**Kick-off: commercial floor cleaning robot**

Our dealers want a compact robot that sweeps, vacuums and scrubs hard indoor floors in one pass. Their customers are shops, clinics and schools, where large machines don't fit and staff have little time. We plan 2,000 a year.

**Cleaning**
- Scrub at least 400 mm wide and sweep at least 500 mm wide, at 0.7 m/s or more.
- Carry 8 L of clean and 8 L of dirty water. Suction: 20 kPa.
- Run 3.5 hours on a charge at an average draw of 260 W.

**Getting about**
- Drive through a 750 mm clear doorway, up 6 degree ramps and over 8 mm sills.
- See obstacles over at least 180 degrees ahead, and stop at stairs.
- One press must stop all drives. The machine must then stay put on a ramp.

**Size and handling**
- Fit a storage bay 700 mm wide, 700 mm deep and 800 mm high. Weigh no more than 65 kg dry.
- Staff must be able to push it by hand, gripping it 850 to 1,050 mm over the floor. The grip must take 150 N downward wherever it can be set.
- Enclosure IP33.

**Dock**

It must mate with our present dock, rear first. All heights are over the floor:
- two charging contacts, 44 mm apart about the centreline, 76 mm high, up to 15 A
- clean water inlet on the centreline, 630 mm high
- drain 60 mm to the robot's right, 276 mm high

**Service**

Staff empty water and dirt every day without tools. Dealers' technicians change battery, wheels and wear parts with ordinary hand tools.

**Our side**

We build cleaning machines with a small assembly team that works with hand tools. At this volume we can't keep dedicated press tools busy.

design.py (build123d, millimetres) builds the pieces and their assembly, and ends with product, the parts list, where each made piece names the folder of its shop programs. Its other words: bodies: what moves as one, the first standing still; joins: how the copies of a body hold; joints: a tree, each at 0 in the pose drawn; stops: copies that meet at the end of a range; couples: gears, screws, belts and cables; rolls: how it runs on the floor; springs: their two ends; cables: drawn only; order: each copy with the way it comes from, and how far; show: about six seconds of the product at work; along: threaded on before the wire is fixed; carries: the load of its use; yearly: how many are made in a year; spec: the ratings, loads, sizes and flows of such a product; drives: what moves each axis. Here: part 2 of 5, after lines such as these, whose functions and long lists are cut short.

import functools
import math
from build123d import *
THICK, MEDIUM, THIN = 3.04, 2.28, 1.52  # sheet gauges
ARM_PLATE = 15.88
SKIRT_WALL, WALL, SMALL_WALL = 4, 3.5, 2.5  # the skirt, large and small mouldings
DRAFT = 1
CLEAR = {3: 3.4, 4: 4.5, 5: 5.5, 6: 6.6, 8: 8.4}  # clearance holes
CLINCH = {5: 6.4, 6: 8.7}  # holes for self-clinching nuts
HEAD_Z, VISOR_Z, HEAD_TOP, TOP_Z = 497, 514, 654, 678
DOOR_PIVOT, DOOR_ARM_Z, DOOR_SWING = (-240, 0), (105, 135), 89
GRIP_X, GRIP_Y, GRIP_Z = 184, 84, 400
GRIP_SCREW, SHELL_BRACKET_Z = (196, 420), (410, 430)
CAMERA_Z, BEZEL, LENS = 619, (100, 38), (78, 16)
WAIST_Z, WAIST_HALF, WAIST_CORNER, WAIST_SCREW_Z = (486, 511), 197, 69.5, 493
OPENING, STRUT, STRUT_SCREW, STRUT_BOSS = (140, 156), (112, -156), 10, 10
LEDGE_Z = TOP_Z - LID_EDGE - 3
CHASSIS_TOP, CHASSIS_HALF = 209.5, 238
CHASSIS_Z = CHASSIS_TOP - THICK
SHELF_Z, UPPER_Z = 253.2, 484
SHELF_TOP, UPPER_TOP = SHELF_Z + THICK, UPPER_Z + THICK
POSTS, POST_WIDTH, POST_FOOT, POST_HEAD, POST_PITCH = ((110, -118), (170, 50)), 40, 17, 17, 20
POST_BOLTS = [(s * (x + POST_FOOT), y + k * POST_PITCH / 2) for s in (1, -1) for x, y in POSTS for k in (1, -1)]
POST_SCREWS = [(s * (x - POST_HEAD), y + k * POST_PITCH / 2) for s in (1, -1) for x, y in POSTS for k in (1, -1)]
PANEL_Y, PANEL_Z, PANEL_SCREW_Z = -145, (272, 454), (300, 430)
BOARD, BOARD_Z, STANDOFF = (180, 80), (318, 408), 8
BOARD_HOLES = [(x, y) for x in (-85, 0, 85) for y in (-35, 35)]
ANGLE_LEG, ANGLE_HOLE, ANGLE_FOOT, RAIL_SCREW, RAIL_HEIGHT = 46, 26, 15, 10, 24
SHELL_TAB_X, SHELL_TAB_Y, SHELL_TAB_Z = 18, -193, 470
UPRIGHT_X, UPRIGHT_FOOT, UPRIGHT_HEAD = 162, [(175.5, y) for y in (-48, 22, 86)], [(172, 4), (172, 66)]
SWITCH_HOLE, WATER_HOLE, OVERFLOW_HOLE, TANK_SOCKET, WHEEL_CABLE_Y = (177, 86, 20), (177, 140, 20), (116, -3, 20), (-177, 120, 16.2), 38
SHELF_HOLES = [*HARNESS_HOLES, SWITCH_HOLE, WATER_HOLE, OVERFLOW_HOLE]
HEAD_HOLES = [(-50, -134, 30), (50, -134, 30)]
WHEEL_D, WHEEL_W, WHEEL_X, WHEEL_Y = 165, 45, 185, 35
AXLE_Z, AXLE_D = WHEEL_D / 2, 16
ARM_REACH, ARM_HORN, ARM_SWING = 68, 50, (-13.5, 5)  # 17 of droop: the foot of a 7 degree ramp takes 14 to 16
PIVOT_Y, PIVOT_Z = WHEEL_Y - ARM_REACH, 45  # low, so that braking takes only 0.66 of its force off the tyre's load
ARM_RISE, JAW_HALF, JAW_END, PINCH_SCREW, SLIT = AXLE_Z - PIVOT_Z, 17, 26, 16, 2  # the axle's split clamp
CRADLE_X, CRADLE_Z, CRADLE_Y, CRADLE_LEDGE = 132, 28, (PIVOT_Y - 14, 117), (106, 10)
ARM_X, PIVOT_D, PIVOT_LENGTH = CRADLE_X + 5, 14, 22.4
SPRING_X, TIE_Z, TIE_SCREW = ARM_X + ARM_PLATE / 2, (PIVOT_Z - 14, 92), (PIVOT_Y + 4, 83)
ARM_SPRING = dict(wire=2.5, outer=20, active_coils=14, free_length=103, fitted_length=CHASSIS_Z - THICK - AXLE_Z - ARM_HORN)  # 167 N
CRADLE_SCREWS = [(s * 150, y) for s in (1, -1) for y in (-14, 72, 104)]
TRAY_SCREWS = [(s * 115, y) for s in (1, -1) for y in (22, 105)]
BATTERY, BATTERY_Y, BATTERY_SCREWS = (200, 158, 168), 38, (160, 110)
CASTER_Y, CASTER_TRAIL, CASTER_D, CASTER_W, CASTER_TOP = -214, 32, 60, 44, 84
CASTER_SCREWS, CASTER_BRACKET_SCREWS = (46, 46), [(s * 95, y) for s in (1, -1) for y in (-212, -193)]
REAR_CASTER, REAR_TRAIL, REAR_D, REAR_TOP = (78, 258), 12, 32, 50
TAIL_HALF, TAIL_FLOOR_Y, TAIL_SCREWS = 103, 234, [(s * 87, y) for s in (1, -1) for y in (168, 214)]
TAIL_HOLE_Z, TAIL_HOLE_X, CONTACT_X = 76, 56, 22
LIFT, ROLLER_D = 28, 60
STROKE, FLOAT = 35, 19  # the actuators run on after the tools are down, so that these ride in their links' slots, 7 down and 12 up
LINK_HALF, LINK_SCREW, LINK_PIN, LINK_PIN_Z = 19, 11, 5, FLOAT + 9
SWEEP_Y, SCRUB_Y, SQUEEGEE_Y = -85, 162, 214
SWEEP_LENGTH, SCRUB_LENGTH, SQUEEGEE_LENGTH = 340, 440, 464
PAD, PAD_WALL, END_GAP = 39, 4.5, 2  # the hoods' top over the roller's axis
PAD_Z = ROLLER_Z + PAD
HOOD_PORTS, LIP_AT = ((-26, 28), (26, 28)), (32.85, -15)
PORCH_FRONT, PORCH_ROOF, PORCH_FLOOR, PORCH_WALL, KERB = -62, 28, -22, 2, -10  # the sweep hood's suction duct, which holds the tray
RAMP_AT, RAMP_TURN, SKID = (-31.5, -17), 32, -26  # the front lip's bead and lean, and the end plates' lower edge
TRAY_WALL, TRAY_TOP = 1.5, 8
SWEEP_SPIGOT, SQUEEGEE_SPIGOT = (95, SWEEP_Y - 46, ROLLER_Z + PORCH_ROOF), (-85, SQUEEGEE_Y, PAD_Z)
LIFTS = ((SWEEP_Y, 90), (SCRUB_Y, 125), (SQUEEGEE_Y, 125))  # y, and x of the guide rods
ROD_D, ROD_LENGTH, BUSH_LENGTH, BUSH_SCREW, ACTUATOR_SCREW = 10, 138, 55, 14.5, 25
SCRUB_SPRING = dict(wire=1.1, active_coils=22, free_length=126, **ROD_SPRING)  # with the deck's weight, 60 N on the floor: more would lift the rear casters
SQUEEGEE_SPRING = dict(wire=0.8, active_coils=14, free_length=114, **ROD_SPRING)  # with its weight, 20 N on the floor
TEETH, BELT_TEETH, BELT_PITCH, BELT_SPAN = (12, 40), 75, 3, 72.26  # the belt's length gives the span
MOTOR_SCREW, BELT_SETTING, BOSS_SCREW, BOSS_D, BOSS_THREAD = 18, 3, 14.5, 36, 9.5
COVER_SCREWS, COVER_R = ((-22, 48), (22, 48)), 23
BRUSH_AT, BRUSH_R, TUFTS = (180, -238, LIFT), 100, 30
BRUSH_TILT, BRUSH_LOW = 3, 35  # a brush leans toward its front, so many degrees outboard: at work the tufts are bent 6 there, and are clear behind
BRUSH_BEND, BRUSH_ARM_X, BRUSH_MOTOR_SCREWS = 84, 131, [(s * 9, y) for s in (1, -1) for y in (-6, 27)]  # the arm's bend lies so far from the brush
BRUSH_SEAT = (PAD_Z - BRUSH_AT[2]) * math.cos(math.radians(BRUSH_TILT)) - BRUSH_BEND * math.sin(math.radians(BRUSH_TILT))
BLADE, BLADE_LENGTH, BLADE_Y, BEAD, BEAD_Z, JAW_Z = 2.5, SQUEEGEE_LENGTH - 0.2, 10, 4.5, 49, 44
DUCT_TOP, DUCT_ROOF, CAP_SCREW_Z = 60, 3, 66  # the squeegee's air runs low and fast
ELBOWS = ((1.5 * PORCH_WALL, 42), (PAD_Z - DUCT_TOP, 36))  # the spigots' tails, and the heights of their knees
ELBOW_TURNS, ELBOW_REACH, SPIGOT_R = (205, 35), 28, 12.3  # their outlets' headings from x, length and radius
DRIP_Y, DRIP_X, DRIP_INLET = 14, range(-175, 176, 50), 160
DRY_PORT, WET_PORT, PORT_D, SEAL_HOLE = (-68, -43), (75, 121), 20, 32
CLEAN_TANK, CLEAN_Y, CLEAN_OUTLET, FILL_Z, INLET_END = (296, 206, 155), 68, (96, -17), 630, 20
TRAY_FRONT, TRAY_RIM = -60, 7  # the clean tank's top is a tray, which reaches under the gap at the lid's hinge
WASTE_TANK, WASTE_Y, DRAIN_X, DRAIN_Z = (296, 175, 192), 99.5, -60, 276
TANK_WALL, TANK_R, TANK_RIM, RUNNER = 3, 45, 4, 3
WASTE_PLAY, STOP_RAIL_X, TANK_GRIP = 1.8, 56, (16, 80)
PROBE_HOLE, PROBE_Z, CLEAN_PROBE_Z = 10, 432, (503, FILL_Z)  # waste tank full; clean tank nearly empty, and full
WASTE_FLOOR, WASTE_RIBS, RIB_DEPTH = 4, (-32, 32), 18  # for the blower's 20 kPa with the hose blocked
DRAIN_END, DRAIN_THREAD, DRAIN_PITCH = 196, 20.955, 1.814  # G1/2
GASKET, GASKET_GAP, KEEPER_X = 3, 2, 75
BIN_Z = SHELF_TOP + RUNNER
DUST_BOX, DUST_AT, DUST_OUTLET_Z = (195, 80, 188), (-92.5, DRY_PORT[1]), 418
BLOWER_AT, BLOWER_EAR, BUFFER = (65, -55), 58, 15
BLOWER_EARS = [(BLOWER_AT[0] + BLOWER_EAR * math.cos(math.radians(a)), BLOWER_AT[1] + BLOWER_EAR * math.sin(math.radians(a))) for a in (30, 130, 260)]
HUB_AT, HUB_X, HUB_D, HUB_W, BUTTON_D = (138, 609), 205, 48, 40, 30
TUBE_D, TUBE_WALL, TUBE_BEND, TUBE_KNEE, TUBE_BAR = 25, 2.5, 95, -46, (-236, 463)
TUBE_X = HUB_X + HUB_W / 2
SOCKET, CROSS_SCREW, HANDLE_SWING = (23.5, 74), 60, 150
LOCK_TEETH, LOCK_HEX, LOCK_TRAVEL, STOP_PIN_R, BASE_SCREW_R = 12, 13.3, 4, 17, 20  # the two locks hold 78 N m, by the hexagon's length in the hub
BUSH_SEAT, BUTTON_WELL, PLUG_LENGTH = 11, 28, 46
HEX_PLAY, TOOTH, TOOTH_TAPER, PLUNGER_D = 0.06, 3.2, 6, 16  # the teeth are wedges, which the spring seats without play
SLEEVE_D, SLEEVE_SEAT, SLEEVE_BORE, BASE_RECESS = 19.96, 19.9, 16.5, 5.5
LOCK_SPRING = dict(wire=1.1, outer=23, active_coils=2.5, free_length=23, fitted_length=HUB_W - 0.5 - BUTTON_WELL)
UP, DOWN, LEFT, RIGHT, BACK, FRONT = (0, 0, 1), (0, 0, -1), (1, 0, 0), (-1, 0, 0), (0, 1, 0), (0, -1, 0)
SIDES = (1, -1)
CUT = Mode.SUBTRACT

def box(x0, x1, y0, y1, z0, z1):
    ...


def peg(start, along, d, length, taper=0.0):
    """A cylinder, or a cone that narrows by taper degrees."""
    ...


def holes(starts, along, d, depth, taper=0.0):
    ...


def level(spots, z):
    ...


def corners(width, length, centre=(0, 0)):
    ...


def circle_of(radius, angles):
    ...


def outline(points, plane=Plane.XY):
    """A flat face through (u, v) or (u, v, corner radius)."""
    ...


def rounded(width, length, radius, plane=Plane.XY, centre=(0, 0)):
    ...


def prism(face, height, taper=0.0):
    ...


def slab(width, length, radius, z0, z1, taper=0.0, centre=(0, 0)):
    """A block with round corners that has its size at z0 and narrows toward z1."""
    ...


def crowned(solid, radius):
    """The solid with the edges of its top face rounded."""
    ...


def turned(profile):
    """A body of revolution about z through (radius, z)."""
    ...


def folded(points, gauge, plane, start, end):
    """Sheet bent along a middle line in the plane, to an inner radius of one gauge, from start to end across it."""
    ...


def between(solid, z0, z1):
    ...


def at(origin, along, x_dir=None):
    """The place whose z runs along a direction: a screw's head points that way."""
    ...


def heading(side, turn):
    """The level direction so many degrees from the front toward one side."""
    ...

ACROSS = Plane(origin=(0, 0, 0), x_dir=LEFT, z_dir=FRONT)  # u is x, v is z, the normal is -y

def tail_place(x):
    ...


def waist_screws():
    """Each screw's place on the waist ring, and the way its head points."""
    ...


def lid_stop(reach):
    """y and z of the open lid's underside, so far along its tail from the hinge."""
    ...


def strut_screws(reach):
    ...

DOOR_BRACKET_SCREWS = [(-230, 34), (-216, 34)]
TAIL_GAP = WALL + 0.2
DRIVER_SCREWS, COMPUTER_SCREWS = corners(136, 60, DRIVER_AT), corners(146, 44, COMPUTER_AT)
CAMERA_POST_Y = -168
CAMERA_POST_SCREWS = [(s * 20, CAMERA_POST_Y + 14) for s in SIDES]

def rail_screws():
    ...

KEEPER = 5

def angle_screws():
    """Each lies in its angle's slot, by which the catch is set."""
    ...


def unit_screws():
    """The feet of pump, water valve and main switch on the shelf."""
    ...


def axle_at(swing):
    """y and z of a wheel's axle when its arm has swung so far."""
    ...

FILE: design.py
def make_left_wheel_bracket():
    """Hangs under the chassis. It carries a wheel arm and one side of the battery tray, and its slot ends the arm's travel."""
    x, top, floor = CRADLE_X - THICK / 2, CHASSIS_Z - THICK / 2, CRADLE_Z + THICK / 2
    (front, back), (ledge_x, ledge_y), (droop, bump) = CRADLE_Y, CRADLE_LEDGE, map(axle_at, ARM_SWING)
    travel, middle = bump - droop, (droop + bump) / 2
    slot = Plane((CRADLE_X - THICK, middle.X, middle.Y), x_dir=(0, travel.X, travel.Y), z_dir=LEFT)
    with BuildPart() as bracket:
        add(folded([(x, TIE_Z[0]), (x, top), (160, top)], THICK, ACROSS, -back, -front))
        add(box(x - THICK, x + THICK, ledge_y - 4, back, TIE_Z[0], CRADLE_Z + 2 * THICK + 2), mode=CUT)
        add(folded([(ledge_x, floor), (x, floor), (x, PIVOT_Z)], THICK, ACROSS, -back, -ledge_y))
        holes([(CRADLE_X, PIVOT_Y, PIVOT_Z)], RIGHT, CLEAR[8], THICK)
        holes([(CRADLE_X, *TIE_SCREW)], RIGHT, CLEAR[5], THICK)
        extrude(rounded(AXLE_D + travel.length, AXLE_D + 4, 7.5, slot), THICK, mode=CUT)
        extrude(rounded(110, 66, 10, Plane.YZ.offset(CRADLE_X - THICK), (WHEEL_Y + 6, 150)), THICK, mode=CUT)
        holes(level(CRADLE_SCREWS[:3], CHASSIS_Z), DOWN, CLINCH[5], THICK)
        holes([(SPRING_X, WHEEL_Y, CHASSIS_Z)], DOWN, CLEAR[8], THICK)
        holes(level(TRAY_SCREWS[:2], CRADLE_Z), UP, CLINCH[5], THICK)
    return bracket.part


def make_right_wheel_bracket():
    with BuildPart() as bracket:
        add(mirror(make_left_wheel_bracket(), Plane.YZ, mode=Mode.PRIVATE))
    return bracket.part


def make_battery_tray():
    """Four screws hold it from below; the battery drops out with it, and leaves its socket as it does."""
    narrow, wide, step, front, back = BATTERY[0] / 2 + 4, CRADLE_X - 6, CRADLE_LEDGE[1], BATTERY_Y - BATTERY[1] / 2, CRADLE_Y[1]
    side = [(narrow - 10, front + 8, 8), (narrow, step, 4), (wide, step, 6), (wide, back, 6)]
    with BuildPart() as tray:
        extrude(outline(side + [(-x, *rest) for x, *rest in side[::-1]]), THICK)
        add(slab(130, 90, 20, 0, THICK, 0, (0, BATTERY_Y)), mode=CUT)
        holes(level(TRAY_SCREWS + corners(*BATTERY_SCREWS, (0, BATTERY_Y)), 0), UP, CLEAR[5], THICK)
    return tray.part


def make_cradle_tie():
    """Joins the two pivots, whose bending moments cancel in it."""
    x, web = CRADLE_X - 1.5 * THICK, CRADLE_Y[0] + THICK / 2
    with BuildPart() as tie:
        add(folded([(-x, PIVOT_Y + 16), (-x, web), (x, web), (x, PIVOT_Y + 16)], THICK, Plane.XY, *TIE_Z))
        holes([(-140, PIVOT_Y, PIVOT_Z)], LEFT, CLEAR[8], 280)
        holes([(-140, *TIE_SCREW)], LEFT, CLINCH[5], 280)
    return tie.part


SLEEVE_FOOT = ARM_X - CRADLE_X - 1.25
PIVOT_SLEEVE = [(4.2, 0), (10.6, 0), (11, 0.4), (11, SLEEVE_FOOT), (PIVOT_D / 2 - 0.02, SLEEVE_FOOT), (PIVOT_D / 2 - 0.02, PIVOT_LENGTH - 0.4),
                (PIVOT_D / 2 - 0.42, PIVOT_LENGTH), (4.2, PIVOT_LENGTH)]


def make_pivot_sleeve():
    with BuildPart() as sleeve:
        add(turned(PIVOT_SLEEVE))
    return sleeve.part


def wheel_arm_blank():
    """About its pivot: x runs back toward the axle, y up."""
    x, low, high, horn = ARM_REACH, ARM_RISE - JAW_HALF, ARM_RISE + JAW_HALF, ARM_RISE + ARM_HORN
    with BuildPart() as arm:
        extrude(outline([(-14, -14, 13), (8, -14, 8), (x - 12, low, 10), (x + JAW_END, low, 2), (x + JAW_END, high, 3), (x + 12, high, 4),
                         (x + 12, horn, 2), (x - 12, horn, 2), (x - 16, high - 2, 10), (-14, 10, 13)]), ARM_PLATE / 2, both=True)
        holes([(0, 0, -10)], UP, PIVOT_D + 2, 20)
        holes([(x, ARM_RISE, -10)], UP, AXLE_D, 20)
        holes([(x, horn, 0)], FRONT, 8, 14)  # the spring's spigot
        holes([(x, low, 0)], BACK, 8, JAW_HALF - 4)  # the set screw, which clocks the axle by its flat
        holes([(x + PINCH_SCREW, low, 0)], BACK, CLEAR[8], JAW_HALF)
        holes([(x + PINCH_SCREW, low, 0)], BACK, 8, 2 * JAW_HALF)
    return arm.part


def make_wheel_arm():
    """The pinch screw draws its slit shut on the axle: 60 N m, against the motor's 12."""
    with BuildPart() as arm:
        add(wheel_arm_blank())
        add(box(ARM_REACH, ARM_REACH + JAW_END, ARM_RISE - SLIT / 2, ARM_RISE + SLIT / 2, -10, 10), mode=CUT)
    return arm.part


def make_caster_bracket():
    top, floor = CHASSIS_Z - THICK / 2, CASTER_TOP + THICK / 2
    with BuildPart() as bracket:
        add(folded([(-106, top), (-78, top), (-42, floor), (42, floor), (78, top), (106, top)], THICK, ACROSS, -CASTER_Y - 30, -CASTER_Y + 30))
        holes(level(CASTER_BRACKET_SCREWS, CHASSIS_Z), DOWN, CLINCH[5], THICK)
        holes(level(corners(*CASTER_SCREWS, (0, CASTER_Y)), CASTER_TOP), UP, CLEAR[5], THICK)
    return bracket.part


def make_tail_bracket():
    """A deep channel that carries the rear casters, the charging contacts and the tail cover; its walls take the casters' knocks edgewise."""
    top, wall, floor = CHASSIS_Z - THICK / 2, TAIL_HALF - THICK / 2, REAR_TOP + THICK / 2
    lip = [(tail_place(0) * Pos(0, v, -TAIL_GAP - THICK / 2)).position for v in (0, 14)]
    foot = lip[0] + (lip[0] - lip[1]) * ((lip[0].Z - floor) / (lip[1].Z - lip[0].Z))
    flange, (front, back), end = TAIL_SCREWS[0][0] - 9, [y + k for (_, y), k in zip(TAIL_SCREWS, (-10, 12))], foot.Y - 8
    side = [(front, CHASSIS_TOP), (front, 186, 6), (TAIL_FLOOR_Y, 116, 20), (TAIL_FLOOR_Y, 40), (end, 40), (end, 124, 20), (back, 194, 6), (back, CHASSIS_TOP)]
    with BuildPart() as bracket:
        add(folded([(-flange, top), (-wall, top), (-wall, floor), (wall, floor), (wall, top), (flange, top)], THICK, ACROSS, -end, -front))
        extrude(outline(side, Plane.YZ), TAIL_HALF + 1, both=True, mode=Mode.INTERSECT)
        add(folded([(end - 4, floor), (foot.Y, floor), (lip[1].Y, lip[1].Z)], THICK, Plane.YZ, -TAIL_HOLE_X - 10, TAIL_HOLE_X + 10))
        holes(level(TAIL_SCREWS, CHASSIS_Z), DOWN, CLINCH[5], THICK)
        holes([(s * REAR_CASTER[0], REAR_CASTER[1], REAR_TOP) for s in SIDES], UP, CLEAR[8], THICK)
        for x, d in ((TAIL_HOLE_X, 4), (CONTACT_X, 16.5), (0, 4), (-CONTACT_X, 16.5), (-TAIL_HOLE_X, 4)):
            add(tail_place(0) * peg((x, 0, 0), DOWN, d, 8), mode=CUT)
    return bracket.part


BLOCK_WALL = 3


def make_contact_block():
    """Insulates the charging contacts from the tail bracket; z = 0 lies on the bracket's inner face."""
    with BuildPart() as block:
        add(slab(2 * CONTACT_X + 22, 22, 11, 0, -BLOCK_WALL))
        add([peg((s * CONTACT_X, 0, 0), UP, 16.2, 3.6, 0.5) for s in SIDES])
        holes([(s * CONTACT_X, 0, -BLOCK_WALL) for s in SIDES], UP, 11.4, BLOCK_WALL + 1.1, DRAFT)
        holes([(s * CONTACT_X, 0, 0) for s in SIDES], UP, 5.2, 4)
        holes([(0, 0, 0)], DOWN, CLEAR[4], BLOCK_WALL)
    return block.part


CONTACT = [(0, 3), (6.5, 3), (7, 2.5), (7, 0), (2.5, 0), (2.5, -13.5), (2, -14), (0, -14)]


def make_charging_contact():
    with BuildPart() as contact:
        add(turned(CONTACT))
    return contact.part


def make_door_bracket():
    top, floor = CHASSIS_Z - MEDIUM / 2, DOOR_ARM_Z[1] + MEDIUM / 2
    with BuildPart() as bracket:
        add(folded([(44, top), (18, top), (18, floor), (-8, floor)], MEDIUM, Plane.YZ, -246, -210))
        add(box(-250, -237, 0, 50, 160, 210), mode=CUT)
        holes(level(DOOR_BRACKET_SCREWS, CHASSIS_Z), DOWN, CLEAR[4], MEDIUM)
        holes([(*DOOR_PIVOT, DOOR_ARM_Z[1])], UP, 5.1, MEDIUM)
    return bracket.part


def make_angle():
    """z = 0 is under its foot, x = 0 the outside of its leg."""
    with BuildPart() as angle:
        add(folded([(ANGLE_FOOT + 14, MEDIUM / 2), (MEDIUM / 2, MEDIUM / 2), (MEDIUM / 2, ANGLE_LEG)], MEDIUM, ACROSS, -9, 9))
        add(slab(11.5, CLEAR[4], 3, 0, MEDIUM, 0, (ANGLE_FOOT + 3.5, 0)), mode=CUT)
        holes([(0, 0, ANGLE_HOLE)], LEFT, 3.8, MEDIUM)
    return angle.part


def make_tank_rail():
    with BuildPart() as rail:
        add(folded([(RAIL_SCREW + 7, MEDIUM / 2), (MEDIUM / 2, MEDIUM / 2), (MEDIUM / 2, RAIL_HEIGHT)], MEDIUM, ACROSS, -38, 38))
        holes([(RAIL_SCREW, s * 28, 0) for s in SIDES], UP, CLEAR[4], MEDIUM)
    return rail.part


SPACER = [(3.3, 0), (6.6, 0), (7, 0.4), (7, SHELF_Z - CHASSIS_TOP - 0.4), (6.6, SHELF_Z - CHASSIS_TOP), (3.3, SHELF_Z - CHASSIS_TOP)]


def make_spacer():
    with BuildPart() as spacer:
        add(turned(SPACER))
    return spacer.part


def make_shelf():
    with BuildPart() as shelf:
        add(slab(468, 468, 146, 0, THICK))
        for x, y, d in [*SHELF_HOLES, (*BLOWER_AT, 41), (*DRY_PORT, SEAL_HOLE), (*WET_PORT, SEAL_HOLE), TANK_SOCKET]:
            holes([(x, y, 0)], UP, d, THICK)
        add([slab(140, 96, 20, 0, THICK, 0, (-25, 78)), slab(80, 44, 12, 0, THICK, 0, (-135, DUST_AT[1]))], mode=CUT)
        holes(level(POST_BOLTS, 0), UP, CLEAR[6], THICK)
        holes(level([*BLOWER_EARS, *unit_screws(), *rail_screws()[:10], *[p.position for p in angle_screws()[:KEEPER + 1]]], 0), UP, 4, THICK)
    return shelf.part


def make_post():
    height = UPPER_Z - SHELF_TOP
    with BuildPart() as post:
        add(folded([(POST_FOOT + 10, THICK / 2), (THICK / 2, THICK / 2), (THICK / 2, height - THICK / 2), (-POST_HEAD - 8, height - THICK / 2)],
                   THICK, ACROSS, -POST_WIDTH / 2, POST_WIDTH / 2))
        holes([(POST_FOOT, k * POST_PITCH / 2, 0) for k in SIDES], UP, CLEAR[6], THICK)
        holes([(-POST_HEAD, k * POST_PITCH / 2, height) for k in SIDES], DOWN, CLINCH[5], THICK)
        holes([(0, 0, z - SHELF_TOP) for z in sorted({*PANEL_SCREW_Z, *SHELL_BRACKET_Z})], LEFT, CLEAR[4], THICK)
    return post.part


def make_left_shell_bracket():
    """Leads the pull on a grip into the rear post."""
    (x, y), face = POSTS[1], GRIP_Y - WALL - THICK / 2
    web = x + 1.5 * THICK
    with BuildPart() as bracket:
        add(folded([(web, y - 9), (web, face), (GRIP_SCREW[0] + 8, face)], THICK, Plane.XY, SHELL_BRACKET_Z[0] - 8, SHELL_BRACKET_Z[1] + 8))
        holes([(x + THICK, y, z) for z in SHELL_BRACKET_Z], LEFT, 4, THICK)
        holes([(GRIP_SCREW[0], GRIP_Y - WALL, GRIP_SCREW[1])], FRONT, 4, THICK)
    return bracket.part


def make_right_shell_bracket():
    with BuildPart() as bracket:
        add(mirror(make_left_shell_bracket(), Plane.YZ, mode=Mode.PRIVATE))
    return bracket.part


STRUT_HEIGHT = TOP_Z - 3 - STRUT_BOSS - UPPER_TOP


def make_deck_strut():
    """Ties the top deck's front to the upper shelf, and so holds light ring, crown and visor down."""
    reach, foot, head = STRUT_SCREW + 7, MEDIUM / 2, STRUT_HEIGHT - MEDIUM / 2
    with BuildPart() as strut:
        add(folded([(-reach, foot), (0, foot), (0, head), (reach, head)], MEDIUM, Plane.YZ, -8, 8))
        holes([(0, -STRUT_SCREW, 0)], UP, 4, MEDIUM)
        holes([(0, STRUT_SCREW, STRUT_HEIGHT)], DOWN, 3.8, MEDIUM)
    return strut.part


def board_screws():
    return [(x, height + y) for height in BOARD_Z for x, y in BOARD_HOLES]


def make_board_panel():
    (x, y), face = POSTS[0], PANEL_Y + THICK / 2
    with BuildPart() as panel:
        add(folded([(THICK / 2 - x, y + 12), (THICK / 2 - x, face), (x - THICK / 2, face), (x - THICK / 2, y + 12)], THICK, Plane.XY, *PANEL_Z))
        holes([(-x, y, z) for z in PANEL_SCREW_Z], LEFT, 4, 2 * x)
        holes([(u, PANEL_Y, z) for u, z in board_screws()], BACK, 3, THICK)
        for z in BOARD_Z:
            extrude(rounded(150, 50, 8, ACROSS.offset(-PANEL_Y - 4), (0, z)), 5, mode=CUT)
    return panel.part


SHELF_WINDOW = (200, 146)


def make_upper_shelf():
    middle, tab = THICK / 2, WAIST_HALF - WALL - THICK / 2 - 0.1
    with BuildPart() as shelf:
        add(slab(372, 372, 116, 0, THICK))
        for point, way in waist_screws():  # tabs for the waist ring
            plane = Plane(origin=(point[0] * abs(way[1]), point[1] * abs(way[0]), 0), x_dir=way, z_dir=Vector(way).cross(Vector(UP)))
            add(folded([(180, middle), (tab, middle), (tab, 17)], THICK, plane, -8, 8))
            holes([(point[0], point[1], WAIST_SCREW_Z - UPPER_Z)], -Vector(way), 3, 7)
        for side in SIDES:  # tabs for the front shell
            add(folded([(-180, middle), (SHELL_TAB_Y + middle, middle), (SHELL_TAB_Y + middle, -21)], THICK, Plane.YZ, side * SHELL_TAB_X - 8,
                       side * SHELL_TAB_X + 8))
            holes([(side * SHELL_TAB_X, SHELL_TAB_Y, SHELL_TAB_Z - UPPER_Z)], BACK, 3.8, THICK)
        add(slab(*SHELF_WINDOW, 20, 0, THICK, 0, (0, CLEAN_Y + 10)), mode=CUT)
        for x, y, d in [*HEAD_HOLES, (*CLEAN_OUTLET, 14), (*OVERFLOW_HOLE[:2], 22)]:
            holes([(x, y, 0)], UP, d, THICK)
        holes(level(POST_SCREWS, 0), UP, CLEAR[5], THICK)
        holes([(s * x, y, 0) for s in SIDES for x, y in UPRIGHT_FOOT], UP, CLINCH[5], THICK)
        holes(level([*rail_screws()[10:], *COMPUTER_SCREWS, *CAMERA_POST_SCREWS], 0), UP, 4, THICK)
        holes(level(strut_screws(-STRUT_SCREW), 0), UP, CLEAR[4], THICK)
    return shelf.part


def star():
    """The upright's hole for the handle lock's teeth."""
    with BuildSketch() as sketch:
        Circle(11.7)
        with PolarLocations(13, LOCK_TEETH):
            Rectangle(5.6, TOOTH)
    return sketch.face()


def base_place(side):
    """A hub base, with its x toward the stop pin."""
    turn = math.radians(HANDLE_SWING / 2)
    return at((side * (UPRIGHT_X + THICK), *HUB_AT), (side, 0, 0), (0, math.cos(turn), -math.sin(turn)))


BASE_SCREWS = circle_of(BASE_SCREW_R, (30, 150, 210, 330))

def make_left_upright():
    """Carries the handle's hub and the top deck; its front edge is the open lid's stop."""
    web, foot, top = UPRIGHT_X + THICK / 2, UPPER_TOP + THICK / 2, LEDGE_Z - THICK / 2
    (y, z), front, back, stop = HUB_AT, UPRIGHT_FOOT[0][1] - 12, UPRIGHT_FOOT[-1][1] + 10, lid_stop(13)
    with BuildPart() as upright:
        extrude(outline([(front, 495), (back, 495), (back, 508, 30), (y + 24, z - 24, 20), (y + 24, z + 26, 20), (84, stop[1]), stop, lid_stop(24),
                         (front, 520, 8)], Plane.YZ.offset(UPRIGHT_X)), THICK)
        add(folded([(185, foot), (web, foot), (web, 505)], THICK, ACROSS, -back, -front))
        for _, tab in UPRIGHT_HEAD:
            add(folded([(web, 655), (web, top), (182, top)], THICK, ACROSS, -tab - 11, -tab + 11))
        holes(level(UPRIGHT_FOOT, UPPER_TOP), UP, CLEAR[5], THICK)
        holes(level(UPRIGHT_HEAD, LEDGE_Z), DOWN, 4, THICK)
        extrude(rounded(44, 68, 20, Plane.YZ.offset(UPRIGHT_X), (32, 564)), THICK, mode=CUT)  # for the cables of pod and speaker
        extrude(Plane(origin=(UPRIGHT_X, y, z), x_dir=BACK, z_dir=LEFT) * star(), THICK, mode=CUT)
        add([base_place(1) * peg((u, v, 0), DOWN, CLEAR[4], THICK) for u, v in BASE_SCREWS], mode=CUT)
    return upright.part


def make_right_upright():
    with BuildPart() as upright:
        add(mirror(make_left_upright(), Plane.YZ, mode=Mode.PRIVATE))
    return upright.part


def make_camera_post():
    face = CAMERA_POST_Y + MEDIUM / 2
    with BuildPart() as post:
        add(folded([(CAMERA_POST_Y + 22, UPPER_TOP + MEDIUM / 2), (face, UPPER_TOP + MEDIUM / 2), (face, CAMERA_Z + 10)], MEDIUM, Plane.YZ, -30, 30))
        holes(level(CAMERA_POST_SCREWS, UPPER_TOP), UP, CLEAR[4], MEDIUM)
        holes([(s * 22, CAMERA_POST_Y, CAMERA_Z) for s in SIDES], BACK, CLEAR[3], MEDIUM)
        extrude(rounded(28, 70, 10, ACROSS.offset(-CAMERA_POST_Y - 3), (0, 552)), 4, mode=CUT)
    return post.part


# Where pin 1 of each plug lies on the two boards
POWER_PLUGS = {"battery": (72, -26), "dock": (12, -32), "wheels": (-14, 26), "blower": (-2, -6), "sweep": (-18, -14), "scrub": (-18, -3),
               "control": (-38, 32), "stop": (-22, 11), "computer": (-74, 32), "screen": (-60, 33), "lidar": (-70, -33)}
CONTROL_PLUGS = {"power": (63, -32), **{name: (52 - 11 * k - 19 * (k > 3), -33)
                                        for k, name in enumerate(("sweep lift", "scrub lift", "squeegee lift", "left brush", "right brush", "drain",
                                                "pump", "water", "air"))},
                 **{name: (62 - 12 * k - 14 * (k > 4), 34) for k,
                    name in enumerate(("computer CAN", "body pods", "head pods", "left drop", "right drop", "clean level", "waste level",
                                       "blower", "sweep", "scrub", "clean full"))},
                 "wheel CAN": (71.5, 34), "lamps": (-76, -33), "nose": (-56, 16), "tail": (-80, 16)}


def circuit_board():
    with BuildPart() as board:
        add(slab(*BOARD, 3, 0, 1.6))
        holes(level(BOARD_HOLES, 0), UP, 3.2, 1.6)
    return board.part


FUSES = ((73, 27), (73, -5))


def make_power_board():
    with BuildPart() as board:
        add(circuit_board())
        holes([(x - 6.4, y + 1.25, 0) for x, y in FUSES], UP, 2.4, 1.6)  # pegs of the ATO fuse holders
    return board.part


def make_control_board():
    return circuit_board()


# ---------------------------------------------------------------- handle

def handle_path():
    y, z = HUB_AT
    side = [(TUBE_X, y - SOCKET[0], z), (TUBE_X, TUBE_KNEE, z), (TUBE_X, *TUBE_BAR)]
    return side + [(-x, y, z) for x, y, z in side[::-1]]


def make_handle_tube():
    with BuildPart() as tube:
        with BuildLine() as path:
            FilletPolyline(*handle_path(), radius=TUBE_BEND)
        with BuildSketch(Plane(origin=handle_path()[0], z_dir=FRONT)):
            Circle(TUBE_D / 2)
            Circle(TUBE_D / 2 - TUBE_WALL, mode=CUT)
        sweep(path=path.line)
        for side in SIDES:
            holes([(side * (TUBE_X + 14), HUB_AT[0] - CROSS_SCREW, HUB_AT[1])], (-side, 0, 0), CLEAR[4], 8)
    return tube.part


PLUG_R, PLUG_SCREW = TUBE_D / 2 - TUBE_WALL - 0.1, CROSS_SCREW - SOCKET[0]
TUBE_PLUG = [(0, 0), (PLUG_R - 0.4, 0), (PLUG_R, 0.4), (PLUG_R, PLUG_LENGTH - 1), (PLUG_R - 1, PLUG_LENGTH), (0, PLUG_LENGTH)]


def make_tube_plug():
    """Bonded into the tube's end, to take the cross screw's thread.."""
    with BuildPart() as plug:
        add(turned(TUBE_PLUG))
        holes([(-TUBE_D / 2, 0, PLUG_SCREW)], LEFT, 4, TUBE_D)
    return plug.part


def hub_casting():
    """z runs outward along the pivot, the socket toward -y."""
    middle, radius = HUB_W / 2, HUB_D / 2
    with BuildPart() as hub:
        add(turned([(0, 0), (radius - 0.4, 0), (radius, middle), (radius - 0.4, HUB_W, 2), (0, HUB_W)]))
        add(peg((0, 0, middle), FRONT, 32, SOCKET[1]))
        add(turned([(BUTTON_D / 2 + 0.7, HUB_W + 1), (BUTTON_D / 2 + 0.3, BUTTON_WELL), (5.9, BUTTON_WELL), (5.7, middle), (5.9, BUSH_SEAT),
                    (9.2, BUSH_SEAT), (9.6, -1), (0, -1), (0, HUB_W + 1)]), mode=CUT)
        with BuildPart(mode=Mode.PRIVATE) as pockets:  # cored out; the rear one ends in round seats for the stop pin
            add(turned([(13.5, -1), (20.9, -1), (20, 35), (18, 35), (17.5, 24), (14.1, 24)]))
            extrude(outline([(-1.75, -1), (4.6, -1), (5.5, 36), (-2.8, 36)], Plane.YZ), 30, both=True, mode=CUT)
            add([peg((u, v, -1), UP, 6.7, 18, 1.4) for u, v in circle_of(STOP_PIN_R, [90 + s * (HANDLE_SWING / 2 - 0.7) for s in SIDES])])
        add(pockets.part, mode=CUT)
        holes([(0, -SOCKET[1], middle)], BACK, TUBE_D - 0.6, SOCKET[1] - SOCKET[0], 1.5)
    return hub.part


def make_handle_hub():
    with BuildPart() as hub:
        add(hub_casting())
        holes([(0, -SOCKET[1], HUB_W / 2)], BACK, TUBE_D + 0.15, SOCKET[1] - SOCKET[0])
        holes([(0, 0, 0)], UP, SLEEVE_SEAT, BUSH_SEAT)
        with BuildSketch(Plane.XY.offset(BUSH_SEAT)):
            RegularPolygon(LOCK_HEX / 2, 6, major_radius=False)
        extrude(amount=BUTTON_WELL - BUSH_SEAT, mode=CUT)
        with Locations((0, -CROSS_SCREW, HUB_W / 2 + 16)):
            CounterSinkHole(CLEAR[4] / 2, 4.7, 6, 90)
    return hub.part


BASE_LENGTH = HUB_X - 1 - UPRIGHT_X - THICK
HUB_BASE = [(15.9, 0), (25, 0), (25.5, 0.5), (25.5, 24), (HUB_D / 2, BASE_LENGTH - 0.5), (HUB_D / 2 - 0.5, BASE_LENGTH), (11, BASE_LENGTH),
            (11, BASE_RECESS), (15.9, BASE_RECESS)]
SLEEVE_FLANGE, SLEEVE_END = BASE_RECESS - 1.1, BASE_LENGTH + 1 + BUSH_SEAT
HUB_SLEEVE = [(SLEEVE_BORE / 2, SLEEVE_FLANGE - 2), (13, SLEEVE_FLANGE - 2), (13, SLEEVE_FLANGE), (SLEEVE_D / 2, SLEEVE_FLANGE),
              (SLEEVE_D / 2, SLEEVE_END - 1), (SLEEVE_D / 2 - 0.4, SLEEVE_END), (SLEEVE_BORE / 2, SLEEVE_END)]


def make_hub_sleeve():
    """The handle's pivot. It is pressed into the hub through the base's bushes, and its flange keeps the hub on.."""
    with BuildPart() as sleeve:
        add(turned(HUB_SLEEVE))
    return sleeve.part


def make_hub_base():
    with BuildPart() as base:
        add(turned(HUB_BASE))
        holes(level(BASE_SCREWS, 0), UP, 4, 12)
        add(Pos(STOP_PIN_R, 0, BASE_LENGTH) * turned([(0, 0), (2.985, 0), (2.985, -15), (0, -16.8)]), mode=CUT)
    return base.part


HEX_FROM, PLUNGER_END = SLEEVE_END - 2, HUB_X + HUB_W - 0.5 - UPRIGHT_X - THICK


def plunger_casting():
    """Its teeth fill the upright's hole at z = -THICK, the inner face."""
    half = lambda z: TOOTH / 2 - (z + THICK) * math.tan(math.radians(TOOTH_TAPER))
    tooth = prism(outline([(s * half(z), z) for s, z in ((1, -5.5), (1, -0.5), (-1, -0.5), (-1, -5.5))], Plane.YZ.offset(10.5)), 5)
    with BuildPart() as plunger:
        add(turned([(0, -5.5), (11.4, -5.5), (11.4, -0.5), (PLUNGER_D / 2, -0.5), (PLUNGER_D / 2, PLUNGER_END), (0, PLUNGER_END)]))
        add([Rot(0, 0, k * 360 / LOCK_TEETH) * tooth for k in range(LOCK_TEETH)])
    return plunger.part


def make_lock_plunger():
    """Its teeth lie in the upright until the button pushes them through.."""
    with BuildPart() as plunger:
        add(plunger_casting())
        with BuildSketch(Plane.XY.offset(HEX_FROM)):
            Circle(PLUNGER_D)
            RegularPolygon((LOCK_HEX - HEX_PLAY) / 2, 6, major_radius=False, mode=CUT)
        extrude(amount=PLUNGER_END - HEX_FROM, mode=CUT)
    return plunger.part


def make_lock_button():
    radius, top, rim = BUTTON_D / 2, HUB_W + 2, BUTTON_WELL + LOCK_TRAVEL
    with BuildPart() as button:
        add(turned([(0, top), (radius - 0.2, top, 1.5), (radius, rim), (radius - 2, rim), (radius - 2.3, top - 2.5, 1.1), (9.7, top - 2.5, 0.7),
                    (9.5, rim + 1), (0, rim + 1)]))
        with BuildSketch(Plane.XY.offset(rim + 1)):
            RegularPolygon((LOCK_HEX + 0.3) / 2, 6, major_radius=False)
        extrude(amount=top - 2.5 - rim - 1, taper=0.7, mode=CUT)
    return button.part


def coil(spring):
    with BuildPart() as tube:
        add(peg((0, 0, 0), UP, spring["outer"], spring["fitted_length"]))
        holes([(0, 0, 0)], UP, spring["outer"] - 2 * spring["wire"], spring["fitted_length"])
    return tube.part


def make_lock_spring():
    return coil(LOCK_SPRING)


def make_arm_spring():
    return coil(ARM_SPRING)


def make_scrub_spring():
    return coil(SCRUB_SPRING)


def make_squeegee_spring():
    return coil(SQUEEGEE_SPRING)


# ---------------------------------------------------------------- tools
# A roller's pieces lie about its axis: z runs along the axis toward the belt, y is up.

def keyhole(bead, web, drop):
    with BuildSketch() as section:
        Circle(bead / 2)
        Rectangle(web, drop, align=(Align.CENTER, Align.MAX))
    return section.face()


def lip_section():
    return keyhole(2.5, 1.3, ROLLER_D / 2 + LIP_AT[1] + 0.5)


def make_sweep_lip():
    """One closes the gap behind the sweep roller. The other trails ahead of it: dirt passes under it and is thrown up it into the tray.."""
    with BuildPart() as lip:
        extrude(lip_section(), SWEEP_LENGTH / 2 + END_GAP - 0.2, both=True)
    return lip.part


def make_float_link():
    """The actuator's pin lifts the tool by the tops of its slots.."""
    ear, top = LINK_HALF + THIN / 2, LINK_PIN_Z + 8
    with BuildPart() as link:
        add(folded([(-ear, top), (-ear, THIN / 2), (ear, THIN / 2), (ear, top)], THIN, ACROSS, -8, 8))
        extrude(rounded(LINK_PIN + 0.5, LINK_PIN + FLOAT, 3, Plane.YZ, (0, LINK_PIN_Z - FLOAT / 2)), 30, both=True, mode=CUT)
        holes([(s * LINK_SCREW, 0, 0) for s in SIDES], UP, CLEAR[4], THIN)
    return link.part


def top_holes(rod):
    """Along a tool's top: where its guide rods and its link are screwed, and the holes' diameters."""
    return [(s * w, d) for w, d in ((rod, CLEAR[5]), (LINK_SCREW, 4)) for s in SIDES]


def scrub_section(bore=3.3):
    with BuildSketch() as section:
        Circle(35.5)
        add(outline([(-35.5, -18), (35.5, -18), (35.5, 0), (-35.5, 0)]))
        add(outline([(-20, 20), (20, 20), (20, PAD, 2), (-20, PAD, 2)]))
        with Locations(*HOOD_PORTS):
            Circle(5.5)
            Circle(bore / 2, mode=CUT)
        Circle(32.5, mode=CUT)
        add([outline([(-32.5, -40), (32.5, -40), (32.5, 0), (-32.5, 0)]), outline([(-40, -40), (40, -40), (40, -18), (-40, -18)])], mode=CUT)
        add(outline([(-7, 25), (7, 25), (7, PAD - PAD_WALL, 1), (-7, PAD - PAD_WALL, 1)]), mode=CUT)  # room for screw heads
    return section.face()


def porch(inset):
    """The duct ahead of the sweep roller, up to the kerb; its lower front edge clears the side brushes' tufts."""
    front, floor, bevel = PORCH_FRONT + inset, PORCH_FLOOR + inset, 9 - 0.6 * inset
    return [(front, PORCH_ROOF - 1.5 * inset, 3 - inset), (front, floor + bevel), (front + bevel, floor)]


def ramp_place():
    return Pos(*RAMP_AT) * Rot(0, 0, RAMP_TURN)


def sweep_section(bore=3.3):
    """Its front is open to a duct that runs the roller's whole length."""
    inner, kerb = PORCH_FLOOR + PORCH_WALL, RAMP_AT[0] - 3.5
    with BuildSketch() as section:
        add(scrub_section(bore))
        add(outline([(-40, -30), (-20, -30), (-20, 18), (-40, 18)]), mode=CUT)
        add(outline([*porch(0), (kerb + 2, PORCH_FLOOR), (kerb + 6.5, -19), (kerb + 6.8, -16.5), (kerb + 3.5, KERB), (-30, 18), (-30, PORCH_ROOF)]))
        add(outline([*porch(PORCH_WALL), (kerb, inner), (kerb, KERB), (-25, KERB), (-25, 18), (-28.5, 20), (-33, PORCH_ROOF - 1.5 * PORCH_WALL)]), mode=CUT)
        add(outline([(35, -18), (30.2, -18), (30.2, -12.5), (35, -4)]))
        add(outline([(PORCH_FRONT + u, TRAY_TOP + v) for u, v in ((1, 0.4), (4.5, 0.4), (4.5, 1.6), (1, 4))]))  # keeps the tray down
        add([Pos(*LIP_AT) * keyhole(2.7, 1.6, 5), ramp_place() * keyhole(2.7, 1.6, 8)], mode=CUT)  # for the rubber lips
    return section.face()


def hood(section, length, rod, openings):
    """openings: across, height, along and diameter of further holes in the top."""
    half = length / 2 + END_GAP
    with BuildPart() as part:
        extrude(section, half, both=True)
        for side in SIDES:
            holes(level(HOOD_PORTS, side * half), (0, 0, -side), 4, 12)
        for *start, d in [*[(0, PAD, *hole) for hole in top_holes(rod)], *openings]:
            holes([start], FRONT, d, 14 if start[1] == PAD else 4)
    return part.part


SWEEP_OPENINGS = [(SWEEP_SPIGOT[1] - SWEEP_Y, PORCH_ROOF, SWEEP_SPIGOT[0], 23), *[(k * 13, PAD, s * BRUSH_ARM_X, 4) for k in SIDES for s in SIDES]]
SCRUB_OPENINGS = [(-DRIP_Y, PAD, w, 1.2) for w in DRIP_X]


def make_sweep_hood():
    return hood(sweep_section(), SWEEP_LENGTH, LIFTS[0][1], SWEEP_OPENINGS)


def make_scrub_hood():
    return hood(scrub_section(), SCRUB_LENGTH, LIFTS[1][1], SCRUB_OPENINGS)


def sweep_tray_block(inset):
    front, back, floor = PORCH_FRONT + PORCH_WALL + 0.4 + inset, RAMP_AT[0] - 3.7 - inset, PORCH_FLOOR + PORCH_WALL + inset
    half, bevel = SWEEP_LENGTH / 2 + END_GAP - 0.6 - inset, 8 - 0.6 * inset
    plan = outline([(front, half), (back, half), (back, -half), (front, -half)], Plane((0, TRAY_TOP, 0), x_dir=LEFT, z_dir=FRONT))
    with BuildPart() as block:
        extrude(plan, TRAY_TOP - floor, taper=0.6)
        extrude(outline([(front - 1, floor + bevel + 1), (front + bevel + 1, floor - 1), (front - 1, floor - 1)]), half + 1, both=True, mode=CUT)
        fillet(block.edges().filter_by_position(Axis.Y, floor - 1, TRAY_TOP - 1), 1.5 * TRAY_WALL - inset)
    return block.part


def tray_mouth():
    """The room over the tray's low rear wall and its sloping ends."""
    front, back = PORCH_FRONT + PORCH_WALL + 4, RAMP_AT[0] - 6
    return prism(outline([(front, TRAY_TOP), (back, KERB), (0, KERB), (0, TRAY_TOP)], Plane.XY.offset(-SWEEP_LENGTH)), 2 * SWEEP_LENGTH)


def make_sweep_tray():
    """Catches the grit and litter that the air doesn't lift. It slides out after the idle plate, by its end wall.."""
    with BuildPart() as tray:
        add(sweep_tray_block(0))
        add([sweep_tray_block(TRAY_WALL), tray_mouth()], mode=CUT)
    return tray.part


BOSS_SCREWS = circle_of(BOSS_SCREW, (90, 210, 330))
MOTOR_SCREWS = [(u, BELT_SPAN + v) for u, v in circle_of(MOTOR_SCREW, (45, 135, 225, 315))]


def end_plate(sweep, drive):
    """Its lower edge is a skid, 4 over the floor and 3 below the belt cover, which lifts the deck over strips and ends its sinking."""
    rear = [(20, SKID, 20), (35.5, -17, 5), (35.5, 12, 10), (31.5, 26, 10), (31.5, 36, 3)]
    front = [(-31.5, 36, 3), (-33, PORCH_ROOF, 1), *porch(0), (-24, SKID, 20)] if sweep else [(-u, *rest) for u, *rest in rear[::-1]]
    top = [(s * 24, BELT_SPAN + 23, 10) for s in SIDES] * drive
    with BuildPart() as plate:
        extrude(outline(rear + top + front), THICK)
        holes(level(HOOD_PORTS, 0), UP, CLEAR[4], THICK)
        holes(level(BOSS_SCREWS, 0), UP, CLEAR[3], THICK)
        holes([(0, 0, 0)], UP, 17, THICK)
        if drive:  # the motor sits in slots, by which the belt is tightened
            add([slab(d, d + BELT_SETTING, d, 0, THICK, 0, spot) for d, spot in [(22.2, (0, BELT_SPAN)), *[(CLEAR[3], p) for p in MOTOR_SCREWS]]], mode=CUT)
            holes(level(COVER_SCREWS, 0), UP, 3, THICK)
    return plate.part


def make_drive_plate():
    return end_plate(sweep=False, drive=True)


def make_sweep_drive_plate():
    return end_plate(sweep=True, drive=True)


def make_idle_plate():
    return end_plate(sweep=False, drive=False)


def make_sweep_idle_plate():
    with BuildPart() as plate:
        add(mirror(end_plate(sweep=True, drive=False), Plane.YZ, mode=Mode.PRIVATE))
    return plate.part


def boss_profile(bearings):
    """The drive boss ends in a cone, which finds the bore of a roller that is pushed in blind, up to 7 off."""
    depth, radius = 7 * bearings, BOSS_D / 2
    end, (across, along) = -depth - 2.5, ((0.4, 0.4), (4.5, 5))[bearings - 1]
    return [(11.3, 0), (radius - 0.4, 0), (radius, -0.4), (radius, end + along), (radius - across, end), (9, end), (9, -depth), (11, -depth), (11, -0.3)]


def bearing_boss(bearings):
    """Reaches into the roller's end, and holds 608 bearings against the end plate."""
    with BuildPart() as boss:
        add(turned(boss_profile(bearings)))
        holes(level(BOSS_SCREWS, 0), DOWN, 3, BOSS_THREAD)
    return boss.part


def make_drive_boss():
    return bearing_boss(2)


def make_idle_boss():
    return bearing_boss(1)


PULLEY_Z, PULLEY_W, DOG_Z = THICK + 2.2, 12.7, -25
DOG_SHAFT = [(0, -31), (5, -31), (6, -30), (6, -14), (4, -14), (4, PULLEY_Z + PULLEY_W - 0.5), (3.5, PULLEY_Z + PULLEY_W), (0, PULLEY_Z + PULLEY_W)]


def make_dog_shaft():
    with BuildPart() as shaft:
        add(turned(DOG_SHAFT))
        holes([(-7, 0, DOG_Z)], LEFT, 4, 14)
        holes([(-7, 0, PULLEY_Z + PULLEY_W / 2)], LEFT, 2.5, 14)
    return shaft.part


def make_belt_cover():
    """z = 0 lies on the drive plate."""
    height = PULLEY_Z + PULLEY_W + 1.2 - THICK
    side = lambda inset: [(COVER_R - inset, inset - COVER_R, COVER_R - 1 - inset), (COVER_R - inset, 10, 20 - inset), (18.5 - inset, 30, 20 + inset), (18.5 - inset, 52, 20 + inset),
                          (20.5 - inset, BELT_SPAN + 21 - inset, 6 - inset)]
    shape = lambda inset, z: Solid.make_loft([(Pos(0, 0, w) * both_halves(side(inset + w * math.tan(math.radians(DRAFT))))).outer_wire() for w in (0, z)], ruled=True)
    with BuildPart() as cover:
        add(shape(0, height + 2))
        add([slab(12, 9, 4, 0, 2, 0, (u - math.copysign(1, u), v)) for u, v in COVER_SCREWS])
        add(crowned(shape(1.8, height), 1), mode=CUT)
        holes(level(COVER_SCREWS, 0), UP, CLEAR[3], 2)
    return cover.part


GUIDE_ROD = [(0, 0), (ROD_D / 2 - 0.4, 0), (ROD_D / 2, 0.4), (ROD_D / 2, ROD_LENGTH - 1), (ROD_D / 2 - 0.8, ROD_LENGTH), (0, ROD_LENGTH)]


def make_guide_rod():
    with BuildPart() as rod:
        add(turned(GUIDE_ROD))
        holes([(0, 0, 0)], UP, 5, 12)
    return rod.part


def elbow_legs(knee, radius, down, out):
    """An elbow's two legs, mitred to each other and round at the knee, from which each profile goes on along its own leg."""
    legs = []
    for way, other, profile in ((DOWN, LEFT, down), (LEFT, DOWN, out)):
        with BuildPart() as leg:
            with BuildSketch(Plane.XZ):
                with BuildLine():
                    CenterArc((0, 0), radius, -90, 90)
                    Polyline((radius, 0), *profile, (0, profile[-1][1]), (0, -radius))
                make_face()
            revolve(axis=Axis.Z)
        legs.append(split(at((0, 0, knee), way, other) * leg.part, Plane((0, 0, knee), z_dir=Vector(way) - Vector(other)), mode=Mode.PRIVATE))
    return legs


def elbow_cores(tail, knee):
    bore, lean = PORT_D / 2 - 0.6, math.tan(math.radians(0.6))
    return elbow_legs(knee, bore, *[[(bore + length * lean, length)] for length in (knee + tail, ELBOW_REACH)])


def elbow(tail, knee):
    """Lays a suction hose level, so that it bends gently over the whole stroke.
    z = 0 lies on the wall that it is bonded into; the tail reaches so far through it, and the outlet points along x."""
    down = [(SPIGOT_R, knee - 2), (13.9, knee - 1.8), (14, knee), (11.45, knee), (11.45 - tail / 100, knee + tail)]
    out = [(SPIGOT_R, ELBOW_REACH - 1), (SPIGOT_R - 0.5, ELBOW_REACH)]
    with BuildPart() as part:
        for leg, core in zip(elbow_legs(knee, SPIGOT_R, down, out), elbow_cores(tail, knee)):
            add(leg - core)
    return part.part


def make_hose_spigot():
    return elbow(*ELBOWS[0])


def make_dip_tube():
    """Leads the squeegee's hose down to its duct.."""
    return elbow(*ELBOWS[1])


def make_drip_bar():
    """A gallery, open below, that is bonded over the scrub hood's row of holes."""
    with BuildPart() as bar:
        add(slab(2 * max(DRIP_X) + 14, 10, 5, 0, 6, DRAFT))
        add(peg((DRIP_INLET, 0, 6), UP, 6.4, 12, DRAFT))
        add(slab(2 * max(DRIP_X) + 9, 5, 3, 0, 4, DRAFT), mode=CUT)
        holes([(DRIP_INLET, 0, 4)], UP, 3.6, 14, 0.5)
    return bar.part


def brush_place(side):
    x, y, z = BRUSH_AT
    return Pos(side * x, y, z) * Location((0, 0, 0), Vector(UP).cross(Vector(heading(side, BRUSH_LOW))), BRUSH_TILT)


def make_left_brush_arm():
    middle, tilt, way = PAD_Z + THICK / 2, math.radians(BRUSH_TILT), Vector(heading(1, BRUSH_LOW))
    (x, y, _), bend = BRUSH_AT, THICK / 2 * math.tan(tilt / 2) - BRUSH_BEND
    inner, outer, back = BRUSH_ARM_X - 15, BRUSH_ARM_X + 15, SWEEP_Y + 20
    plan = [(inner, back, 4), (inner, y + 60, 20), (x - 18, y - 14, 6), (x + 16, y - 14, 6), (x + 16, y + 38, 6), (outer, y + 80, 20), (outer, back, 4)]
    with BuildPart() as arm:
        add(folded([(-220, middle), (bend, middle), (bend + 140, middle - 140 * math.tan(tilt))], THICK,
                   Plane((x, y, 0), x_dir=way, z_dir=way.cross(Vector(UP))), -160, 160))
        extrude(outline(plan), 120, mode=Mode.INTERSECT)
        holes([(BRUSH_ARM_X, SWEEP_Y + k * 13, PAD_Z) for k in SIDES], UP, CLEAR[4], THICK)
        add([brush_place(1) * peg((u, v, BRUSH_SEAT), UP, d, THICK) for u, v, d in [(0, 0, 10), *[(*p, CLEAR[3]) for p in BRUSH_MOTOR_SCREWS]]], mode=CUT)
    return arm.part


def make_right_brush_arm():
    with BuildPart() as arm:
        add(mirror(make_left_brush_arm(), Plane.YZ, mode=Mode.PRIVATE))
    return arm.part


def both_halves(half):
    return outline(half + [(-u, *rest) for u, *rest in half[::-1]])


def squeegee_duct(grow=0.0):
    return [(6 + grow, JAW_Z - 1), (6 + grow, BEAD_Z + 3), (11.8 + grow, BEAD_Z + 6 - grow), (11.8 + grow, DUCT_TOP + grow)]


SQUEEGEE_SIDE = [(14, JAW_Z, 1), (14, PAD_Z, 1)]


def squeegee_section(bore=3.3):
    """u is across the channel, v the height over the floor. The blades' beads slide into its keyholes; the upper room only stiffens it."""
    with BuildSketch() as section:
        add(both_halves(SQUEEGEE_SIDE))
        add([both_halves(squeegee_duct()), both_halves([(11.8, DUCT_TOP + DUCT_ROOF, 1), (11.8, PAD_Z - PAD_WALL, 1)])], mode=CUT)
        add([Pos(s * BLADE_Y, BEAD_Z) * keyhole(BEAD + 0.3, BLADE + 0.2, 8) for s in SIDES], mode=CUT)
        with Locations((0, CAP_SCREW_Z)):
            Circle(4.5)
            Circle(bore / 2, mode=CUT)
    return section.face()


def make_squeegee_channel():
    half = SQUEEGEE_LENGTH / 2
    with BuildPart() as channel:
        extrude(Plane.YZ * squeegee_section(), half, both=True)
        for side in SIDES:
            holes([(side * half, 0, CAP_SCREW_Z)], (-side, 0, 0), 4, 12)
        for x, d in top_holes(LIFTS[2][1]):
            holes([(x, 0, PAD_Z)], DOWN, d, 6)
        holes([(SQUEEGEE_SPIGOT[0], 0, PAD_Z)], DOWN, 23, PAD_Z - DUCT_TOP + 1)
        holes([(s * LIFTS[2][1], 0, DUCT_TOP - 1) for s in SIDES], UP, 10.5, 14)  # lets the guide rods' screws in
    return channel.part


def blade_section():
    """x is its thickness, y the height over the floor."""
    return Pos(0, BEAD_Z) * keyhole(BEAD, BLADE, BEAD_Z - LIFT)


def make_rear_blade():
    with BuildPart() as blade:
        extrude(blade_section(), BLADE_LENGTH / 2, both=True)
    return blade.part


def make_front_blade():
    """Its notches let in the water, and the air that carries it off at 20 m/s and more."""
    with BuildPart() as blade:
        add(make_rear_blade())
        for z in range(-220, 221, 40):
            extrude(rounded(16, 5, 3, Plane.YZ, (LIFT, z)), BLADE, both=True, mode=CUT)
    return blade.part


CAP_WALL, CAP_FIN, CAP_SHUT_OFF = 2.5, 9, 3


def over_fin():
    """The room between the squeegee end's plate and its fin. Its walls lean, for the mould's halves shut on them."""
    return slab(40, JAW_Z, 2, 0, CAP_WALL - CAP_FIN, CAP_SHUT_OFF, (0, JAW_Z / 2))


def make_squeegee_end():
    """Closes the channel, keeps the blades in, and shuts the room between them down to the floor. z = 0 lies on the channel's end."""
    fin, root = BLADE_Y - BLADE / 2, JAW_Z - (CAP_FIN - CAP_WALL) * math.tan(math.radians(CAP_SHUT_OFF))
    with BuildPart() as end:
        extrude(both_halves(SQUEEGEE_SIDE), CAP_WALL)
        extrude(both_halves(squeegee_duct(-0.1)) & outline([(-20, root), (20, root), (20, PAD_Z), (-20, PAD_Z)]), -CAP_FIN)
        add(over_fin(), mode=CUT)
        add(box(-fin, fin, LIFT, root, -CAP_FIN, CAP_WALL - CAP_FIN))
        add(slab(7, DUCT_TOP - JAW_Z - 5, 1, CAP_WALL, CAP_WALL - CAP_FIN, DRAFT, (0, (JAW_Z + DUCT_TOP) / 2)), mode=CUT)
        holes([(0, CAP_SCREW_Z, 0)], UP, CLEAR[4], CAP_WALL)
    return end.part


# ---------------------------------------------------------------- water and air

def tub(width, length, height, radius, inset=0.0):
    """A vessel's body on z = 0, widest at its rim."""
    return slab(width - 2 * inset, length - 2 * inset, radius - inset, height, inset, DRAFT)


def sliding_tub(size, radius):
    """Its floor's edge is rounded, to ride over the seal of its port."""
    body = tub(*size, radius)
    return body.fillet(2, body.faces().sort_by(Axis.Z)[0].edges())


def tank_rim(size, z0, z1):
    return slab(size[0] + 2 * TANK_RIM, size[1] + 2 * TANK_RIM, TANK_R + TANK_RIM, z0, z1)


def riser(spot, height):
    """A standpipe from the floor up, and its bore."""
    return peg((*spot, 1), UP, PORT_D + 7.5, height, 0.5), peg((*spot, -1), UP, PORT_D + 2.5, height + 3, 0.5)


OVERFLOW = (OVERFLOW_HOLE[0], OVERFLOW_HOLE[1] - CLEAN_Y)


def make_clean_tank():
    width, length, height = CLEAN_TANK
    outlet, fill = (CLEAN_OUTLET[0], CLEAN_OUTLET[1] - CLEAN_Y), FILL_Z - UPPER_TOP
    with BuildPart() as tank:
        add([tub(*CLEAN_TANK, TANK_R), tank_rim(CLEAN_TANK, height - 3, height)])
        add([peg((*outlet, 0), DOWN, 7, 16, DRAFT), peg((*OVERFLOW, 0), DOWN, 12, 16, DRAFT), peg((0, length / 2 - 2, fill), BACK, 16, INLET_END + 2, DRAFT)])
        add([slab(2.4, 90, 1, 0, -THICK, DRAFT, (s * (SHELF_WINDOW[0] / 2 - 1.7), 10)) for s in SIDES])  # keys in the shelf's window
        add(tub(*CLEAN_TANK, TANK_R, TANK_WALL), mode=CUT)
        add(peg((*OVERFLOW, 1), UP, 17, height - 5, 0.5))
        holes([(*OVERFLOW, height - 3)], DOWN, 11.2, height + 14, 0.5)
        holes([(*outlet, 4)], DOWN, 4.2, 21, 0.5)
        holes([(0, length / 2 + INLET_END, fill)], FRONT, 11, INLET_END + 6, 0.5)
        holes([(DRAIN_X, length / 2, z - UPPER_TOP) for z in CLEAN_PROBE_Z], FRONT, PROBE_HOLE, 7)
    return tank.part


FILLER_AT = (0, 20)


def make_clean_tank_top():
    """Spills run from its tray into the tank's standpipe."""
    half, back, front = CLEAN_TANK[0] / 2 + TANK_RIM, CLEAN_TANK[1] / 2 + TANK_RIM, TRAY_FRONT - CLEAN_Y
    plan = lambda inset, z: Pos(0, 0, z) * both_halves([(half - inset, front + inset, 12 - inset), (half - inset, back - inset, TANK_R + TANK_RIM - inset)])
    with BuildPart() as top:
        extrude(plan(0, 0), 3 + TRAY_RIM, taper=DRAFT)
        extrude(plan(2.6, 3), TRAY_RIM, taper=-DRAFT, mode=CUT)
        holes([(*OVERFLOW, 0)], UP, 9, 3)
        add(peg((*FILLER_AT, 3), UP, 80, 13, DRAFT))
        holes([(*FILLER_AT, 16)], DOWN, 74, 16, DRAFT)
        add(slab(CLEAN_TANK[0] - 6.6, CLEAN_TANK[1] - 6.6, TANK_R - 3.3, 0, -3) - slab(CLEAN_TANK[0] - 10.6, CLEAN_TANK[1] - 10.6, TANK_R - 5.3,
                0, -3))  # locates it for welding
    return top.part


def make_filler_cap():
    """Soft; its bead is squeezed 0.4 a side in the neck."""
    with BuildPart() as cap:
        add(turned([(0, 2.5), (42, 2.5, 1), (42.1, 0), (37, 0), (36.9, -5), (37.3, -6), (37.3, -7), (36.4, -10), (34.6, -10), (34.4, 0), (0, 0)]))
        add(slab(50, 2, 0.6, 2.5, 7.5, DRAFT))
        holes([(0, 15, 0)], UP, 1.5, 3)  # vent
    return cap.part


WASTE_RISER = (WET_PORT[0], WET_PORT[1] - WASTE_Y)

def waste_tank_moulding():
    width, length, height = WASTE_TANK
    pipe, bore = riser(WASTE_RISER, height - 4)
    drain = (DRAIN_X, DRAIN_END - WASTE_Y, DRAIN_Z - BIN_Z)
    with BuildPart() as tank:
        add([sliding_tub(WASTE_TANK, TANK_R), tank_rim(WASTE_TANK, height - 3, height)])
        add([slab(2.4, 76, 1, 0, -RUNNER, DRAFT, (s * 110, 0)) for s in SIDES])
        add(peg(drain, FRONT, 27, 14, -0.5))
        for side in SIDES:  # grips, each with a lip for the fingers
            add(slab(2 * TANK_GRIP[0], TANK_GRIP[1], 5, height, height - 3, 0, (side * width / 2, 0)))
            add(slab(2.6, TANK_GRIP[1] - 10, 1, height - 3, height - 11, DRAFT, (side * (width / 2 + TANK_GRIP[0] - 1.5), 0)))
        add(between(tub(*WASTE_TANK, TANK_R, TANK_WALL), WASTE_FLOOR, height), mode=CUT)
        add([slab(4.6, 2 * RIB_DEPTH + 6, 2, WASTE_FLOOR, height - 6, 0.52, (x, s * (length / 2 - TANK_WALL - 1))) & tub(*WASTE_TANK, TANK_R, 1)
             for x in WASTE_RIBS for s in SIDES])
        add(pipe)
        add(bore, mode=CUT)
        holes([drain], FRONT, 18.6, 18, 0.5)
        holes([(DRAIN_X, length / 2, PROBE_Z - BIN_Z)], FRONT, PROBE_HOLE, 5)
    return tank.part


def make_waste_tank():
    with BuildPart() as tank:
        add(waste_tank_moulding())
        holes([(DRAIN_X, DRAIN_END - WASTE_Y, DRAIN_Z - BIN_Z)], FRONT, DRAIN_THREAD, 18)
    return tank.part


def make_waste_gasket():
    """Foam, which the clips squeeze to two thirds."""
    with BuildPart() as gasket:
        add(tank_rim(WASTE_TANK, 0, GASKET))
        add(slab(WASTE_TANK[0] - 6, WASTE_TANK[1] - 6, TANK_R - 3, 0, GASKET), mode=CUT)
    return gasket.part


WASTE_LID_Z = BIN_Z + WASTE_TANK[2] + GASKET_GAP
